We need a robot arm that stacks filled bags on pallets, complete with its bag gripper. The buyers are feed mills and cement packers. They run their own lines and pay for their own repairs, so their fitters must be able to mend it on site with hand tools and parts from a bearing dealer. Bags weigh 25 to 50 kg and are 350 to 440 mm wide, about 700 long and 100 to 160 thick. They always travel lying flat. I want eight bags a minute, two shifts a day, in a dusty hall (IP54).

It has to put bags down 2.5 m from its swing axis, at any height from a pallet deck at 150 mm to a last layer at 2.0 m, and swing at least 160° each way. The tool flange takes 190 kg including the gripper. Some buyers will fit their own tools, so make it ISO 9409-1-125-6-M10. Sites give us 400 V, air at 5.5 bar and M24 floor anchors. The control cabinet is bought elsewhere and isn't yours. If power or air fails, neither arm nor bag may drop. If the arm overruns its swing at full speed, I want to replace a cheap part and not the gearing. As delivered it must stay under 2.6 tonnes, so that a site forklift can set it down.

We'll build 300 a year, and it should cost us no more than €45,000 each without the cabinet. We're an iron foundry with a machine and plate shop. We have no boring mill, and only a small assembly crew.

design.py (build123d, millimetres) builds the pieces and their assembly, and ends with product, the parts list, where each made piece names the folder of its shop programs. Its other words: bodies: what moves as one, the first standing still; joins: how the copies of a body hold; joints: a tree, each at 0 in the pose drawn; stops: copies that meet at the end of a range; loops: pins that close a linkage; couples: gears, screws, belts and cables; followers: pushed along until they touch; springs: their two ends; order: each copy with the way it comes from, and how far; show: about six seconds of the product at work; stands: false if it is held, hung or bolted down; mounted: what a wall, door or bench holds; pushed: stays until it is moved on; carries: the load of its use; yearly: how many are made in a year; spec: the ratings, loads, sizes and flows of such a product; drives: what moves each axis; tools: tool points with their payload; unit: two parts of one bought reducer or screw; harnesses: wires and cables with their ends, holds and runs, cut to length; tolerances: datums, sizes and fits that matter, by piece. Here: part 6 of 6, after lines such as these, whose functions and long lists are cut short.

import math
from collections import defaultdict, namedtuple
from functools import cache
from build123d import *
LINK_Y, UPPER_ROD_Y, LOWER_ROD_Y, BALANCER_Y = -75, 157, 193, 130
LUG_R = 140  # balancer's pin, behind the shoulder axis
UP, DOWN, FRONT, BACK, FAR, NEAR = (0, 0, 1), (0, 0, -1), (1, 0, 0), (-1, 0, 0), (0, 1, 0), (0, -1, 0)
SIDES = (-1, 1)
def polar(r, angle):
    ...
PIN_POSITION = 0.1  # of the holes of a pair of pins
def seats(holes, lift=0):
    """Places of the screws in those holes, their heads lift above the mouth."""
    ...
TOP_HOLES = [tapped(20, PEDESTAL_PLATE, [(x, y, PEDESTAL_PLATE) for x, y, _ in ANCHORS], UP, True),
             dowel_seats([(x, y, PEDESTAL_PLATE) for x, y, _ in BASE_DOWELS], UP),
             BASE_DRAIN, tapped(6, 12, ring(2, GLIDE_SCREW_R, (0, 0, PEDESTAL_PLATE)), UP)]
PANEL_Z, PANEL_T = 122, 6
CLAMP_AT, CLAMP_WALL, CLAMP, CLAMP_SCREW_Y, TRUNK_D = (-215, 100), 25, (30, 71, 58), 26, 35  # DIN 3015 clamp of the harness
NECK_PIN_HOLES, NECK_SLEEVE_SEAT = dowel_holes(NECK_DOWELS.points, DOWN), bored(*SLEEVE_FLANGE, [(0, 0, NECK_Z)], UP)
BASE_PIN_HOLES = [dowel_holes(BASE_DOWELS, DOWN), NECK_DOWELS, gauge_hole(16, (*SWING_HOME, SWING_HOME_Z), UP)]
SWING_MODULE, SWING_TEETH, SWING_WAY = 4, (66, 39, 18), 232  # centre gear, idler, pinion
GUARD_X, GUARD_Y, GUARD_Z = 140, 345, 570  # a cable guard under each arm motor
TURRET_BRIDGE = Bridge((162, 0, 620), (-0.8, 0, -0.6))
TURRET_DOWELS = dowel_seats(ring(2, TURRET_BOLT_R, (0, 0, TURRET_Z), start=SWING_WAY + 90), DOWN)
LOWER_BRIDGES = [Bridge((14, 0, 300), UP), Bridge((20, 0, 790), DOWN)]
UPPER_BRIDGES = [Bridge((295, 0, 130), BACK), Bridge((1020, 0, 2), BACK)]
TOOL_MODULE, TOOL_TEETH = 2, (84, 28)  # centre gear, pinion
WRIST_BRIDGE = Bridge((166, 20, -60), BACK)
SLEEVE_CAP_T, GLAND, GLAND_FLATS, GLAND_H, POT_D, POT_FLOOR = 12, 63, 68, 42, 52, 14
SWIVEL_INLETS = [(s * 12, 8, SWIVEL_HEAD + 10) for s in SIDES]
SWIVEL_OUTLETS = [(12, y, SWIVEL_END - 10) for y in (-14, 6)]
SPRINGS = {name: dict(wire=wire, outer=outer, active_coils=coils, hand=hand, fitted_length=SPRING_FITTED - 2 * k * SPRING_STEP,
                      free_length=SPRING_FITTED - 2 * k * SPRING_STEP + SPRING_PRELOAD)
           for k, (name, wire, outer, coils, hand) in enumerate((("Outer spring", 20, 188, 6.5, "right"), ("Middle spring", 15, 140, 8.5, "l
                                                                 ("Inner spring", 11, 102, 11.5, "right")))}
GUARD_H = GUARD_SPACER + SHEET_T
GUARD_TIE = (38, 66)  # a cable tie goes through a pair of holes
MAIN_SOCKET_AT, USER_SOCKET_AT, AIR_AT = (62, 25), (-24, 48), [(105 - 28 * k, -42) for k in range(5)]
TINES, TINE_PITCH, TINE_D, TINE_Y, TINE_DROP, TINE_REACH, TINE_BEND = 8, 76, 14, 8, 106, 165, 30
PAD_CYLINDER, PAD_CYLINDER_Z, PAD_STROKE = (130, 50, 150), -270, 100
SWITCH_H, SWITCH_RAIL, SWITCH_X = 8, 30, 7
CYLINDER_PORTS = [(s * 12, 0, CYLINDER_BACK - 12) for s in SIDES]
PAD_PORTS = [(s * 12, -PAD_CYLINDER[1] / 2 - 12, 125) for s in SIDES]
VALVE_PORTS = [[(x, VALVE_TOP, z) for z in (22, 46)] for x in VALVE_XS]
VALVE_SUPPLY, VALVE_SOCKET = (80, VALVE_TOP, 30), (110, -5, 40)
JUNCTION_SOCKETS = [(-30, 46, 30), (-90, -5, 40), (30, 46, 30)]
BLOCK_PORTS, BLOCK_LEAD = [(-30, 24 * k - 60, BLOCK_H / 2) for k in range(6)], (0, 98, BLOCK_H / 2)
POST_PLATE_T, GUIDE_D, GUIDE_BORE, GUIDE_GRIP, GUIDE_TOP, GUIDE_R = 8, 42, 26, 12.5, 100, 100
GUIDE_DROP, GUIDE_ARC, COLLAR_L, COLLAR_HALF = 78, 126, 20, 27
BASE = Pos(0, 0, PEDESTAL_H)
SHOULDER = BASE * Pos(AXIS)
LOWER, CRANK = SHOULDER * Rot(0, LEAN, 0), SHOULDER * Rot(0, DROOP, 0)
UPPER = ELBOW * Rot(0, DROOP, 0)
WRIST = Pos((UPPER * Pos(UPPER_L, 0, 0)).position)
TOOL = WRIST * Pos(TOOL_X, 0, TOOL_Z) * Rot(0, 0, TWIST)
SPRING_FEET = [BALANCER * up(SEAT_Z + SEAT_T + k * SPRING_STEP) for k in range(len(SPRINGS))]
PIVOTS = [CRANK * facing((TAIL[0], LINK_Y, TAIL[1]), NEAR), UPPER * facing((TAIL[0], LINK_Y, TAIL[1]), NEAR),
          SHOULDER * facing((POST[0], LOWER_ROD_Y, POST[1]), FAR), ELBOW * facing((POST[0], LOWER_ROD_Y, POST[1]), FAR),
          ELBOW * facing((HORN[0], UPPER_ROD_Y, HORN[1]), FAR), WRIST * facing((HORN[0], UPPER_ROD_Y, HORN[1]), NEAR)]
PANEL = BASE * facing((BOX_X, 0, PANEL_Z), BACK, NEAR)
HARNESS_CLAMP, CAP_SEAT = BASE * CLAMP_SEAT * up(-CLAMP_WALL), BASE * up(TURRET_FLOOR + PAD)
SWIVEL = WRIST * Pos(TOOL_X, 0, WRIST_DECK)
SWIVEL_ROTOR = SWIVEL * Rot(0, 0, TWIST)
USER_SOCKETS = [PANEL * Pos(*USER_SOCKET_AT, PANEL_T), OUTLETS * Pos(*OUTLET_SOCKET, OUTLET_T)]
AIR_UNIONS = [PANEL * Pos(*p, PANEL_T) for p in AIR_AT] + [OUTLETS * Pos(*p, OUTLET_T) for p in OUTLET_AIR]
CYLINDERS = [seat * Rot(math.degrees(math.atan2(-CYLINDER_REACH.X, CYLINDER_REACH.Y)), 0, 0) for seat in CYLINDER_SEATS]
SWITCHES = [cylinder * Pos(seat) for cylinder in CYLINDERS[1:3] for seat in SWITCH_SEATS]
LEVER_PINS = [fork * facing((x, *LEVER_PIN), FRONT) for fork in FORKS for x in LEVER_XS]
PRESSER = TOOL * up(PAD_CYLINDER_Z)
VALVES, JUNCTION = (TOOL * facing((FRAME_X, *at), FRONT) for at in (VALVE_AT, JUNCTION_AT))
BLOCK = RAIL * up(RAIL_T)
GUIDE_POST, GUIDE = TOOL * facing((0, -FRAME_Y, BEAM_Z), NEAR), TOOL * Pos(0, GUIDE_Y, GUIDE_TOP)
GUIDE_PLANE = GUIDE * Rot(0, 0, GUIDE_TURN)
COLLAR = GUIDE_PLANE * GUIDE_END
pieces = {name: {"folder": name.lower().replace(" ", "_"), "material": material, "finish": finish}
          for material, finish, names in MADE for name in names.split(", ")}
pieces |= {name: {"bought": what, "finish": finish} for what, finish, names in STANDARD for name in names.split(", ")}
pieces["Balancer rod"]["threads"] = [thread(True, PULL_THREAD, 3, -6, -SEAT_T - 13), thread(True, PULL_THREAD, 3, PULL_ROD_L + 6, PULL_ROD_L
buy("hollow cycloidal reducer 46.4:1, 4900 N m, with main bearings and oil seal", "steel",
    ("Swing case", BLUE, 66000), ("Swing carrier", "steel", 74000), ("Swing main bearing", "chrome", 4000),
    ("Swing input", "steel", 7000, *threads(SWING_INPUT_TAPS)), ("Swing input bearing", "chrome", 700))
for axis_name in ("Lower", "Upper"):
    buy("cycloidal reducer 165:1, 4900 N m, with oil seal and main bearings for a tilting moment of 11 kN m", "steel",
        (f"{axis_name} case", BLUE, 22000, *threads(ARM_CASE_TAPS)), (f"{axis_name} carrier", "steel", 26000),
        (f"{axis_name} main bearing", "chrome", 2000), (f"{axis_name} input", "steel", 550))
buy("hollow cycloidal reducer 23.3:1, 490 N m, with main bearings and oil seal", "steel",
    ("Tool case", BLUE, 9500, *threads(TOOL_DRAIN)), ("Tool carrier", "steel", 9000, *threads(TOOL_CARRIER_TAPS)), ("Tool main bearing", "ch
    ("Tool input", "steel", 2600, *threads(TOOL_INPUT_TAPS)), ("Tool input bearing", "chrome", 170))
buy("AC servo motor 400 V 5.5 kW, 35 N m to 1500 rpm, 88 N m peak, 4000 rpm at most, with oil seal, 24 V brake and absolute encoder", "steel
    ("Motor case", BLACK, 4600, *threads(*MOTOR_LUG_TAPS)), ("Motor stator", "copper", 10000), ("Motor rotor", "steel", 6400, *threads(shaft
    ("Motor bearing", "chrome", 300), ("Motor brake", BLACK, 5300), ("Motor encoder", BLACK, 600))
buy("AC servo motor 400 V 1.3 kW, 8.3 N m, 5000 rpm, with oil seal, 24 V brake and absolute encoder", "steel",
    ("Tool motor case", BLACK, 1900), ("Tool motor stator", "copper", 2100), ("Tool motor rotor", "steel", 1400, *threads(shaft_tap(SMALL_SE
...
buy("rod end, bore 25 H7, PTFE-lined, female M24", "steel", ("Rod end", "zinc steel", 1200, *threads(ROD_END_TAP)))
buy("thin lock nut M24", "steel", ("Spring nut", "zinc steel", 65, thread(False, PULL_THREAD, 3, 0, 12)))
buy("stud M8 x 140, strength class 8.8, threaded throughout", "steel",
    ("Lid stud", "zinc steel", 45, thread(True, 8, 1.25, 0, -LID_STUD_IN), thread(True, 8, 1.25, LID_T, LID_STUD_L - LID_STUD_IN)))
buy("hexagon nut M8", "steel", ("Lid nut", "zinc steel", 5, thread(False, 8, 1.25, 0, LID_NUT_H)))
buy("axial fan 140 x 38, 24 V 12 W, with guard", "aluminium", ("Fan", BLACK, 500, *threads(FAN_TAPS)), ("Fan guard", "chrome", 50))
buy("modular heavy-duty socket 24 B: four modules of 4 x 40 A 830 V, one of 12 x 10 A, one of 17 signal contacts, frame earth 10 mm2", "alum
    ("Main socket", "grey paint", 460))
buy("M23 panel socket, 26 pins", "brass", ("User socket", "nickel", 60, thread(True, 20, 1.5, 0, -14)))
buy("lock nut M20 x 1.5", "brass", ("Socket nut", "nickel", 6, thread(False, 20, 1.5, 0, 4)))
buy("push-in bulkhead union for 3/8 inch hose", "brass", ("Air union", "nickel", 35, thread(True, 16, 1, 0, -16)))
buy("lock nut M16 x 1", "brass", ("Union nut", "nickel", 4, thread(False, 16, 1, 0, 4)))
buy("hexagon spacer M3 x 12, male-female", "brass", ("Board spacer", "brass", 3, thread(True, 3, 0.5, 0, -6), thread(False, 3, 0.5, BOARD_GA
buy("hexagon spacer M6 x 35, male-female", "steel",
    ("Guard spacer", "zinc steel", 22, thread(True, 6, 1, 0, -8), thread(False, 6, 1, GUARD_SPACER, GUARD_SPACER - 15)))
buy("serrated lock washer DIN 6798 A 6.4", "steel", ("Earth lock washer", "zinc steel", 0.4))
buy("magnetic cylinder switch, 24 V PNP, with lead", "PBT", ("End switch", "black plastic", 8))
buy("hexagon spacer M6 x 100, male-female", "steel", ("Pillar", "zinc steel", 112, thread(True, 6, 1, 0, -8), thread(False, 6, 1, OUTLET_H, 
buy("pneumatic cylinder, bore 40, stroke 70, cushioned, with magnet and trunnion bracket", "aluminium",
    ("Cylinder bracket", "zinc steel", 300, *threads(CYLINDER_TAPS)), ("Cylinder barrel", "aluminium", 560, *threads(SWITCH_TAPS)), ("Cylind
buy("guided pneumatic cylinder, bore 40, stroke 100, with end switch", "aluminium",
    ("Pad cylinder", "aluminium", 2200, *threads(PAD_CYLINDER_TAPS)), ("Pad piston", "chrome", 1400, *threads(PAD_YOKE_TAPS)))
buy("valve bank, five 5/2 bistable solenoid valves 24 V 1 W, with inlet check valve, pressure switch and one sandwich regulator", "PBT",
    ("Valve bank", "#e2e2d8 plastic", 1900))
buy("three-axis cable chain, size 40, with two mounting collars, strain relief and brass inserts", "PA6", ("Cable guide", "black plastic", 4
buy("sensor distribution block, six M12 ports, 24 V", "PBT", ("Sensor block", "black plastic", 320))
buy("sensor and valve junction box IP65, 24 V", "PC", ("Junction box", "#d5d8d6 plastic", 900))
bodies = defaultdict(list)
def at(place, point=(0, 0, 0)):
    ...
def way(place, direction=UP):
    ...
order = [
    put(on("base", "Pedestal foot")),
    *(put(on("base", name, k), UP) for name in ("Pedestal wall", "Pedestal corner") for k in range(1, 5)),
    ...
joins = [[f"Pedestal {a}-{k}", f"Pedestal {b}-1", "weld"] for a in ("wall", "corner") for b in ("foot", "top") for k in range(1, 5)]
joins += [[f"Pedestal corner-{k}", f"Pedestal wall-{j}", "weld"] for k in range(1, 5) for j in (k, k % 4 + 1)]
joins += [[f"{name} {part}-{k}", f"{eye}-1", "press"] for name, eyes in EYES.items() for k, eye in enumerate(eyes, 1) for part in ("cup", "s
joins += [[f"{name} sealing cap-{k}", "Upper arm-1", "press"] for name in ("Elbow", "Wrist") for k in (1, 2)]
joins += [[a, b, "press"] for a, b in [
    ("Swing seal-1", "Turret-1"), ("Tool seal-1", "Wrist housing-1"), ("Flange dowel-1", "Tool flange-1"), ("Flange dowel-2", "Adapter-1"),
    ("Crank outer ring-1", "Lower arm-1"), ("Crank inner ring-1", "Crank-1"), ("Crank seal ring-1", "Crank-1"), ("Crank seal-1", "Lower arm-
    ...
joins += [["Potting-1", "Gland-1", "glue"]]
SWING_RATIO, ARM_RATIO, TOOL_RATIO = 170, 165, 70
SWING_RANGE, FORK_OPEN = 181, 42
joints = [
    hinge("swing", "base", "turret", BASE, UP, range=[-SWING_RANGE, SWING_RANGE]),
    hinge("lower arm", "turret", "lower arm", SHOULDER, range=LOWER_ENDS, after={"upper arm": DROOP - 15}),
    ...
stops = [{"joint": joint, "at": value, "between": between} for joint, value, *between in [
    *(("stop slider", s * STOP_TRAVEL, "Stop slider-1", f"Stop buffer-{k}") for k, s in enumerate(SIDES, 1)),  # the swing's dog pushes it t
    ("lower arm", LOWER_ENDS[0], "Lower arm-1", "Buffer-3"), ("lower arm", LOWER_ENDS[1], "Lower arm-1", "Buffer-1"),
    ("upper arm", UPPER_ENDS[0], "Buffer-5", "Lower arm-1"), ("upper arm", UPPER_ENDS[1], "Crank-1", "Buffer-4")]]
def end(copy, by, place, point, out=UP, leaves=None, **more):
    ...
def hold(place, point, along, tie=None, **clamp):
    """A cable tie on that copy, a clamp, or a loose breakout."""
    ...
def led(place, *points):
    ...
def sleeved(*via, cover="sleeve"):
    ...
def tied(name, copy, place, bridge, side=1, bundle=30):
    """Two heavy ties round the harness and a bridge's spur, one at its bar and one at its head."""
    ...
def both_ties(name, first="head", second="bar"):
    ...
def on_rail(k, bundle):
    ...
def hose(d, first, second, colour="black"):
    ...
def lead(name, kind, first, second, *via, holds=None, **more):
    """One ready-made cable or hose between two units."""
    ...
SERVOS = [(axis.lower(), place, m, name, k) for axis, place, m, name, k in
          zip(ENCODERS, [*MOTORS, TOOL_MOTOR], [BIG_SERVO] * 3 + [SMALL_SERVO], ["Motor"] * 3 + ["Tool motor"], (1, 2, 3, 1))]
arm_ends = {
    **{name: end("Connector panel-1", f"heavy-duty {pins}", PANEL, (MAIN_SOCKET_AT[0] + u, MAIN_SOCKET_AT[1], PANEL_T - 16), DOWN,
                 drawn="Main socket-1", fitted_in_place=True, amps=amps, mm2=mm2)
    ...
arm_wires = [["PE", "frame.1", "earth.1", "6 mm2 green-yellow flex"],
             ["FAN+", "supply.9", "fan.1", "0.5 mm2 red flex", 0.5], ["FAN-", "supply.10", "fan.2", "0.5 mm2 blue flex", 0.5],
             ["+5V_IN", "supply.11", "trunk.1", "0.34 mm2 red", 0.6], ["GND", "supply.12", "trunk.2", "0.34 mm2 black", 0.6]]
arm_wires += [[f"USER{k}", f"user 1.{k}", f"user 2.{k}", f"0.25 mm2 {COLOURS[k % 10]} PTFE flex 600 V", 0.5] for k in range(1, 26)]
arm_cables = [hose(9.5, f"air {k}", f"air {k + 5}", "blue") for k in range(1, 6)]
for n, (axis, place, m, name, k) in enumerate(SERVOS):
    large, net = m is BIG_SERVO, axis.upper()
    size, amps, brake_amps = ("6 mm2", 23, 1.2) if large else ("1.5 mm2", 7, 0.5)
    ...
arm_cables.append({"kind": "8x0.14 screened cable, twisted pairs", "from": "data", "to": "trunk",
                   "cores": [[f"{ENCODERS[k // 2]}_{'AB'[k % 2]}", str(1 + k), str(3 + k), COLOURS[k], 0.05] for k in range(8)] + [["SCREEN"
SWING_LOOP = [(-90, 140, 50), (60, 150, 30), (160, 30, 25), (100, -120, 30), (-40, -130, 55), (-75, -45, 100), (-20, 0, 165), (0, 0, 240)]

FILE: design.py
ARM_HARNESS = {
    "name": "Arm", "after": "Swing motor cover-1", "ends": arm_ends, "wires": arm_wires, "cables": arm_cables,
    "holds": {"base": hold(HARNESS_CLAMP, (0, 0, -CLAMP[2] / 2), FRONT, by="Harness clamp-1"),
              "turret": hold(CAP_SEAT, (0, 0, SLEEVE_CAP_T + (POT_FLOOR + GLAND_H) / 2), UP, by="Potting-1", after="Potting-1"),
              **tied("shoulder", "Turret-1", BASE, TURRET_BRIDGE),
              **tied("lower arm 1", "Lower arm-1", LOWER, LOWER_BRIDGES[0]), **tied("lower arm 2", "Lower arm-1", LOWER, LOWER_BRIDGES[1], -1),
              **tied("upper arm 1", "Upper arm-1", UPPER, UPPER_BRIDGES[0], -1), **tied("upper arm 2", "Upper arm-1", UPPER, UPPER_BRIDGES[1]),
              **tied("wrist", "Wrist housing-1", WRIST, WRIST_BRIDGE), "tool": hold(WRIST, (300, -30, -25), FRONT),
              "window": hold(BASE, (20, -300, 455), NEAR), "swing": hold(BASE, (-250, -363, 503), BACK, "Swing motor cover-1"),
              **{name: hold(BASE, (GUARD_X - GUARD_TIE[0], s * (GUARD_Y + GUARD_H - 11), GUARD_Z + GUARD_TIE[1]), UP, f"Cable guard-{k}")
                 for k, (s, name) in enumerate(zip(SIDES, ("upper", "lower")), 1)}},
    "runs": [sleeved("power", 290, "base", cover="ties"), sleeved("supply", 270, "base", cover="ties"), ["frame", 190, "earth"],
             ["supply", 170, "trunk"], ["data", 175, "trunk"], sleeved("user 1", 250, "base", cover="ties"),
             *([f"{axis} board", length, "base"] for (axis, *_), length in zip(SERVOS, (200, 205, 202, 206))),
             *([f"air {k}", length, "base"] for k, length in enumerate((310, 290, 275, 260, 250), 1)),
             ["base", 1320, *led(BASE, *SWING_LOOP), "turret"],
             sleeved("turret", 215, *both_ties("shoulder"), 710, at(SHOULDER, (40, 0, 0)), *both_ties("lower arm 1", "bar", "head"), 445,
                     *both_ties("lower arm 2"), 851, *led(LOWER, (45, 0, 1050), (10, 0, 1250)), at(UPPER, (60, 0, 100)),
                     *both_ties("upper arm 1"), 731, *both_ties("upper arm 2"), 621, at(WRIST, (-5, 5, -10)), *both_ties("wrist"), cover="braid"),
             sleeved("turret", 400, *led(BASE, (5, -70, 560), (22, -180, 500)), "window"),
             sleeved("window", 325, at(BASE, (-40, -372, 480)), "swing"), sleeved("window", 270, at(BASE, (100, -363, 490)), "upper"),
             sleeved("turret", 675, *led(BASE, (5, 70, 560), (22, 180, 500), (20, 300, 455), (100, 363, 490)), "lower"),
             ["lower", 395, at(BASE, (200, 420, 730)), "fan"], sleeved("wrist bar", 166, "tool"),
             *(sleeved(axis, length, f"{axis} power") for (axis, *_), length in zip(SERVOS, (222, 250, 250, 110))),
             *([axis, length, f"{axis} encoder"] for (axis, *_), length in zip(SERVOS, (280, 370, 370, 150))),
             sleeved("wrist bar", 242, at(WRIST, (260, 95, -50)), "user 2"),
             *(["wrist bar", length, at(WRIST, (265, 58, -48)), f"air {k}"] for k, length in enumerate((252, 236, 240, 224, 261), 6))]}


def hose_ends(valve, copy, place, ports, out):
    """Both ends of the two hoses from a valve to its cylinder."""
    return {**{f"valve {valve}{line}": end("Valve bank-1", "fitting", VALVES, p, FAR) for line, p in zip("ab", VALVE_PORTS[valve - 1])},
            **{f"port {valve}{line}": end(copy, "fitting", place, p, out) for line, p in zip("ab", ports)}}


def hoses(*valves):
    return [hose(6, f"valve {k}{line}", f"port {k}{line}") for k in valves for line in "ab"]


def switch_plug(k):
    return end("Sensor block-1", "M12 4", BLOCK, BLOCK_PORTS[k], BACK, keyed="marked with its port")


def fork_hose_ends(valve, k):
    return hose_ends(valve, f"Cylinder barrel-{k}", CYLINDERS[k - 1], CYLINDER_PORTS, DOWN)


def switch_lead(k):
    """The leads of a cylinder's two switches leave toward each other."""
    return end(f"End switch-{k}", "lead", SWITCHES[k - 1], (-3, SWITCH_H / 2, 7 * (-1) ** k), (0, 0, (-1) ** k))


GRIPPER_OFF, GRIPPER_ON = {"after": "Adapter screw-1"}, {"after": "Gripper screw-6"}
SWITCH_CABLE, PAIRS = "3x0.25 yellow sensor cable", [f"{k}{line}" for k in range(2, 6) for line in "ab"]
harnesses = [
    ARM_HARNESS,
    lead("Cabinet cable", "black hybrid robot cable", end("Main socket-1", "heavy-duty 46", PANEL, (*MAIN_SOCKET_AT, PANEL_T + 28), row=FAR),
         {"by": "open", "at": [-640, -75, 40], "out": UP}, 1270, at(BASE, (-600, -75, 60)), d=28, amps=23),
    lead("I/O cable", "25x0.25 grey cable", end("User socket-1", "M23 26", USER_SOCKETS[0], (0, 0, 24)),
         {"by": "open", "at": [-640, 0, 40], "out": UP}, 1245, at(BASE, (-560, 4, 60)), amps=1),
    lead("Air supply", "black PU hose 9.5/6.4", end("Air union-5", "fitting", AIR_UNIONS[4], (0, 0, 16)),
         {"by": "open", "at": [-640, 40, 40], "out": UP}, 1170, at(BASE, (-510, 25, 0)), d=9.5),
    lead("Wrist cable", "19x0.25 yellow cable", end("User socket-2", "M23 26", USER_SOCKETS[1], (0, 0, 24), UP, (-0.6, -0.8, 0)),
         end("Swivel stator-1", "lead", SWIVEL, SWIVEL_INLETS[0]), 200, amps=1),
    lead("Wrist air", "black PU hose 9.5/6.4", end("Air union-10", "fitting", AIR_UNIONS[9], (0, 0, 16)), end("Swivel stator-1", "fitting", SWIVEL, SWIVEL_INLETS[1]),
         230, d=9.5),
    # Cable and hose hang from the swivel; the gripper is raised over them, and they are tied and plugged.
    lead("Gripper cable", "19x0.25 yellow cable", end("Swivel rotor-1", "lead", SWIVEL_ROTOR, SWIVEL_OUTLETS[1], DOWN),
         end("Junction box-1", "M23 19", JUNCTION, JUNCTION_SOCKETS[0], FAR, way(TOOL, BACK), **GRIPPER_ON), 345, *led(TOOL, (60, 6, -82), (180, 45, -35)), "rail",
         655, *led(TOOL, (340, 110, 25), (400, 200, 50), (320, 285, 45), (235, 215, 40), (300, 165, 40)),
         holds={"rail": on_rail(2, 10) | GRIPPER_ON}, amps=1) | GRIPPER_OFF,
    lead("Gripper air", "black PU hose 9.5/6.4", end("Swivel rotor-1", "fitting", SWIVEL_ROTOR, SWIVEL_OUTLETS[0], DOWN),
         end("Valve bank-1", "fitting", VALVES, VALVE_SUPPLY, FAR, **GRIPPER_ON), 320, *led(TOOL, (60, -14, -82), (180, -20, -35)), "rail",
         275, at(TOOL, (400, -60, 95)), holds={"rail": on_rail(1, 10) | GRIPPER_ON}, d=9.5) | GRIPPER_OFF,
    {"name": "Cylinder hoses", "cables": hoses(2, 3, 4, 5),
     "ends": fork_hose_ends(2, 1) | fork_hose_ends(3, 3) | fork_hose_ends(4, 4) | hose_ends(5, "Pad cylinder-1", PRESSER, PAD_PORTS, NEAR),
     "holds": {"arch": hold(TOOL, (385, -150, 110), (-1, 0.6, 0)), "rail": on_rail(0, 22),
               "front": hold(TOOL, (160, -85, -52), BACK), "middle": hold(TOOL, (50, -85, -55), BACK), "rear": hold(TOOL, (-130, -70, -52), BACK)},
     "runs": [*([f"valve {p}", length, "arch"] for p, length in zip(PAIRS, (120, 135, 110, 125, 105, 120, 100, 115))),
              sleeved("arch", 170, "rail", 140, "front", 124, "middle", 194, "rear", cover="ties"),
              *([{"3": "front", "5": "middle"}.get(p[0], "rear"), length, f"port {p}"] for p, length in zip(PAIRS, (175, 180, 130, 140, 140, 155, 135, 125)))]},
    {"name": "Guided leads", "cables": [*hoses(1), *({"kind": SWITCH_CABLE, "from": f"plug {k}", "to": f"switch {k}", "amps": 0.1} for k in (1, 2))],
     "ends": fork_hose_ends(1, 2) | {f"plug {k}": switch_plug(k - 1) for k in (1, 2)} | {f"switch {k}": switch_lead(k) for k in (1, 2)},
     "holds": {"beam": hold(TOOL, (140, -268, 15), BACK, "Beam-1"), "collar": hold(COLLAR, (0, 0, 4 - COLLAR_L), DOWN, by="Cable guide-1"),
               "jaw": hold(CYLINDERS[1], (-19.5, 29, -45), DOWN, "Cylinder barrel-2")},
     "runs": [*([f"plug {k}", length, at(TOOL, (170, -170, 40)), "beam"] for k, length in ((1, 250), (2, 275))),
              *([f"valve 1{line}", length, at(TOOL, (370, -240, 80)), "beam"] for line, length in zip("ab", (340, 360))),
              ["beam", 590, *led(GUIDE, (70, 45, -20), (30, 20, 50), (0, 0, -10), (0, 0, -GUIDE_DROP)),
               *led(GUIDE_PLANE * Pos(GUIDE_R, 0, -GUIDE_DROP), *((-x, 0, -z) for x, z in (polar(GUIDE_R, a) for a in range(20, 110, 20)))), "collar", 155, "jaw"],
              ["jaw", 135, at(CYLINDERS[1], (-12, 62, -75)), "switch 1"], ["jaw", 48, "switch 2"],
              *(["jaw", 240, at(TOOL, (208, 25, -55)), f"port 1{line}"] for line in "ab")]},
    lead("Far fork shut", SWITCH_CABLE, switch_plug(5), switch_lead(3), 170, amps=0.1),
    lead("Far fork open", SWITCH_CABLE, switch_plug(4), switch_lead(4), 200, at(TOOL, (140, 100, -30)), amps=0.1),
    lead("Pad switch", SWITCH_CABLE, switch_plug(2), end("Pad cylinder-1", "lead", PRESSER, (PAD_CYLINDER[0] / 2, -12, 110), FRONT),
         275, at(TOOL, (160, -25, -100)), amps=0.1),
    lead("Valve lead", "17x0.14 white cable", end("Junction box-1", "M12 17", JUNCTION, JUNCTION_SOCKETS[1], BACK),
         end("Valve bank-1", "M12 17", VALVES, VALVE_SOCKET, FRONT), 120, amps=0.3),
    lead("Sensor lead", "8x0.25 yellow cable", end("Junction box-1", "M12 8", JUNCTION, JUNCTION_SOCKETS[2], FAR, way(TOOL, BACK)),
         end("Sensor block-1", "M12 8", BLOCK, BLOCK_LEAD, FAR), 230, amps=0.3),
]

PIN_PAIRS = {"Pedestal top": [TOP_HOLES[1]], "Base": BASE_PIN_HOLES[:2], "Neck plate": [NECK_PIN_HOLES], "Turret": [TURRET_DOWELS]}
tolerances = {name: {"features": [{"at": at(seat, (0, 0, -holes.depth / 2)), "size": "H7", "position": PIN_POSITION} for holes in pairs for seat in seats(holes)]}
              for name, pairs in PIN_PAIRS.items()}

product = {
    "name": "Four-axis bag palletizer with fork gripper",
    "yearly": 300,
    "pieces": pieces,
    "bodies": dict(bodies),
    "joins": joins,
    "joints": joints,
    "stops": stops,
    "followers": [{"joint": "stop slider", "between": ["Stop slider-1", "Turret-1"], "pushed": True}],
    "loops": [{"between": ["rear link", "upper arm"], "at": at(PIVOTS[1]), "axis": FAR},
              {"between": ["lower rod", "lever"], "at": at(PIVOTS[3]), "axis": FAR},
              {"between": ["upper rod", "wrist"], "at": at(PIVOTS[5]), "axis": FAR},
              {"between": ["pull rod", "lower arm"], "at": at(LOWER, (-LUG_R, BALANCER_Y, 0)), "axis": FAR},
              *({"between": [f"piston {k}", f"fork {(k + 1) // 2}"], "at": at(pin), "axis": way(pin)} for k, pin in enumerate(LEVER_PINS, 1))],
    "couples": [
        {"follows": "swing gear", "drive": "swing", "ratio": SWING_RATIO * SWING_TEETH[2] / SWING_TEETH[0],
         "between": ["Swing input-1", "Swing carrier-1"], "unit": True},
        {"follows": "idler", "drive": "swing gear", "ratio": -SWING_TEETH[0] / SWING_TEETH[1], "between": ["Swing idler-1", "Swing gear-1"]},
        {"follows": "swing rotor", "drive": "idler", "ratio": -SWING_TEETH[1] / SWING_TEETH[2], "between": ["Swing pinion-1", "Swing idler-1"]},
        {"follows": "lower rotor", "drive": "lower arm", "ratio": ARM_RATIO, "between": ["Lower input-1", "Lower carrier-1"], "unit": True},
        {"follows": "upper rotor", "drive": "upper arm", "ratio": ARM_RATIO, "between": ["Upper input-1", "Upper carrier-1"], "unit": True},
        {"follows": "tool gear", "drive": "tool", "ratio": -TOOL_RATIO * TOOL_TEETH[1] / TOOL_TEETH[0], "between": ["Tool input-1", "Tool carrier-1"], "unit": True},
        {"follows": "tool rotor", "drive": "tool gear", "ratio": -TOOL_TEETH[0] / TOOL_TEETH[1], "between": ["Tool pinion-1", "Tool gear-1"]}],
    "springs": [{"copy": f"{name}-1", "from": ["drum", at(foot, (0, 0, spring["fitted_length"]))], "to": ["pull rod", at(foot)]}
                for (name, spring), foot in zip(SPRINGS.items(), SPRING_FEET)],
    # Motor torque x ratio x 0.8 to 0.85. At full load the upper arm asks 4060 N m, and the lower arm 3700 at most beside the balancer's share.
    # Each fork has two cylinders of 690 N at 5.5 bar, on levers of 100; its drive names one and rates both
    "drives": [{"joint": "swing", "by": ["Motor stator-1", "Motor rotor-1"], "rated": 4800, "peak": 12000, "speed": 140, "brake": True},
               {"joint": "lower arm", "by": ["Motor stator-2", "Motor rotor-2"], "rated": 4900, "peak": 12200, "speed": 145, "brake": True},
               {"joint": "upper arm", "by": ["Motor stator-3", "Motor rotor-3"], "rated": 4900, "peak": 12200, "speed": 145, "brake": True},
               {"joint": "tool", "by": ["Tool motor stator-1", "Tool motor rotor-1"], "rated": 460, "peak": 1200, "speed": 420, "brake": True},
               *({"joint": f"fork {k}", "by": [f"Cylinder barrel-{2 * k}", f"Cylinder rod-{2 * k}"], "rated": 110, "peak": 125, "speed": 150} for k in (1, 2)),
               {"joint": "pad", "by": ["Pad cylinder-1", "Pad piston-1"], "rated": 160, "peak": 190, "speed": 300}],
    # The 190 kg include the gripper that is drawn on the flange
    "tools": [{"on": "Tool flange-1", "at": at(TOOL), "payload_kg": 190}],
    "order": order,
    "harnesses": harnesses,
    "tolerances": tolerances,
    "show": [{"move": {"fork 1": FORK_OPEN, "fork 2": FORK_OPEN}, "seconds": 0.4},
             {"move": {"lower arm": 30, "upper arm": -30}, "seconds": 0.9},
             {"move": {"fork 1": 0, "fork 2": 0, "pad": 60}, "seconds": 0.4},
             {"move": {"lower arm": -5, "upper arm": 20}, "seconds": 0.9},
             {"move": {"swing": 100, "tool": 90}, "seconds": 1.1},
             {"move": {"lower arm": 48, "upper arm": -15}, "seconds": 0.9},
             {"move": {"fork 1": FORK_OPEN, "fork 2": FORK_OPEN, "pad": 0}, "seconds": 0.4},
             {"move": {"lower arm": 0, "upper arm": 0}, "seconds": 0.7},
             {"move": {"swing": 0, "tool": 0, "fork 1": 0, "fork 2": 0}, "seconds": 1}],
    "carries": [{"on": [f"Tine-{k + 1}" for k in range(2 * TINES)], "newtons": 500}],
    "stands": False,
    "mounted": ["Pedestal foot-1"],  # by eight M24 floor anchors, which the site supplies
    # The body is IP54 and the wrist's drive IP67; panel, hatches, sleeve cap and balancer lid are bedded in liquid gasket, which isn't drawn
    "spec": {"grams": 2335000, "volts": 400, "ip": 54, "mates": [["Tool flange-1", "PCD 125"]]},
}
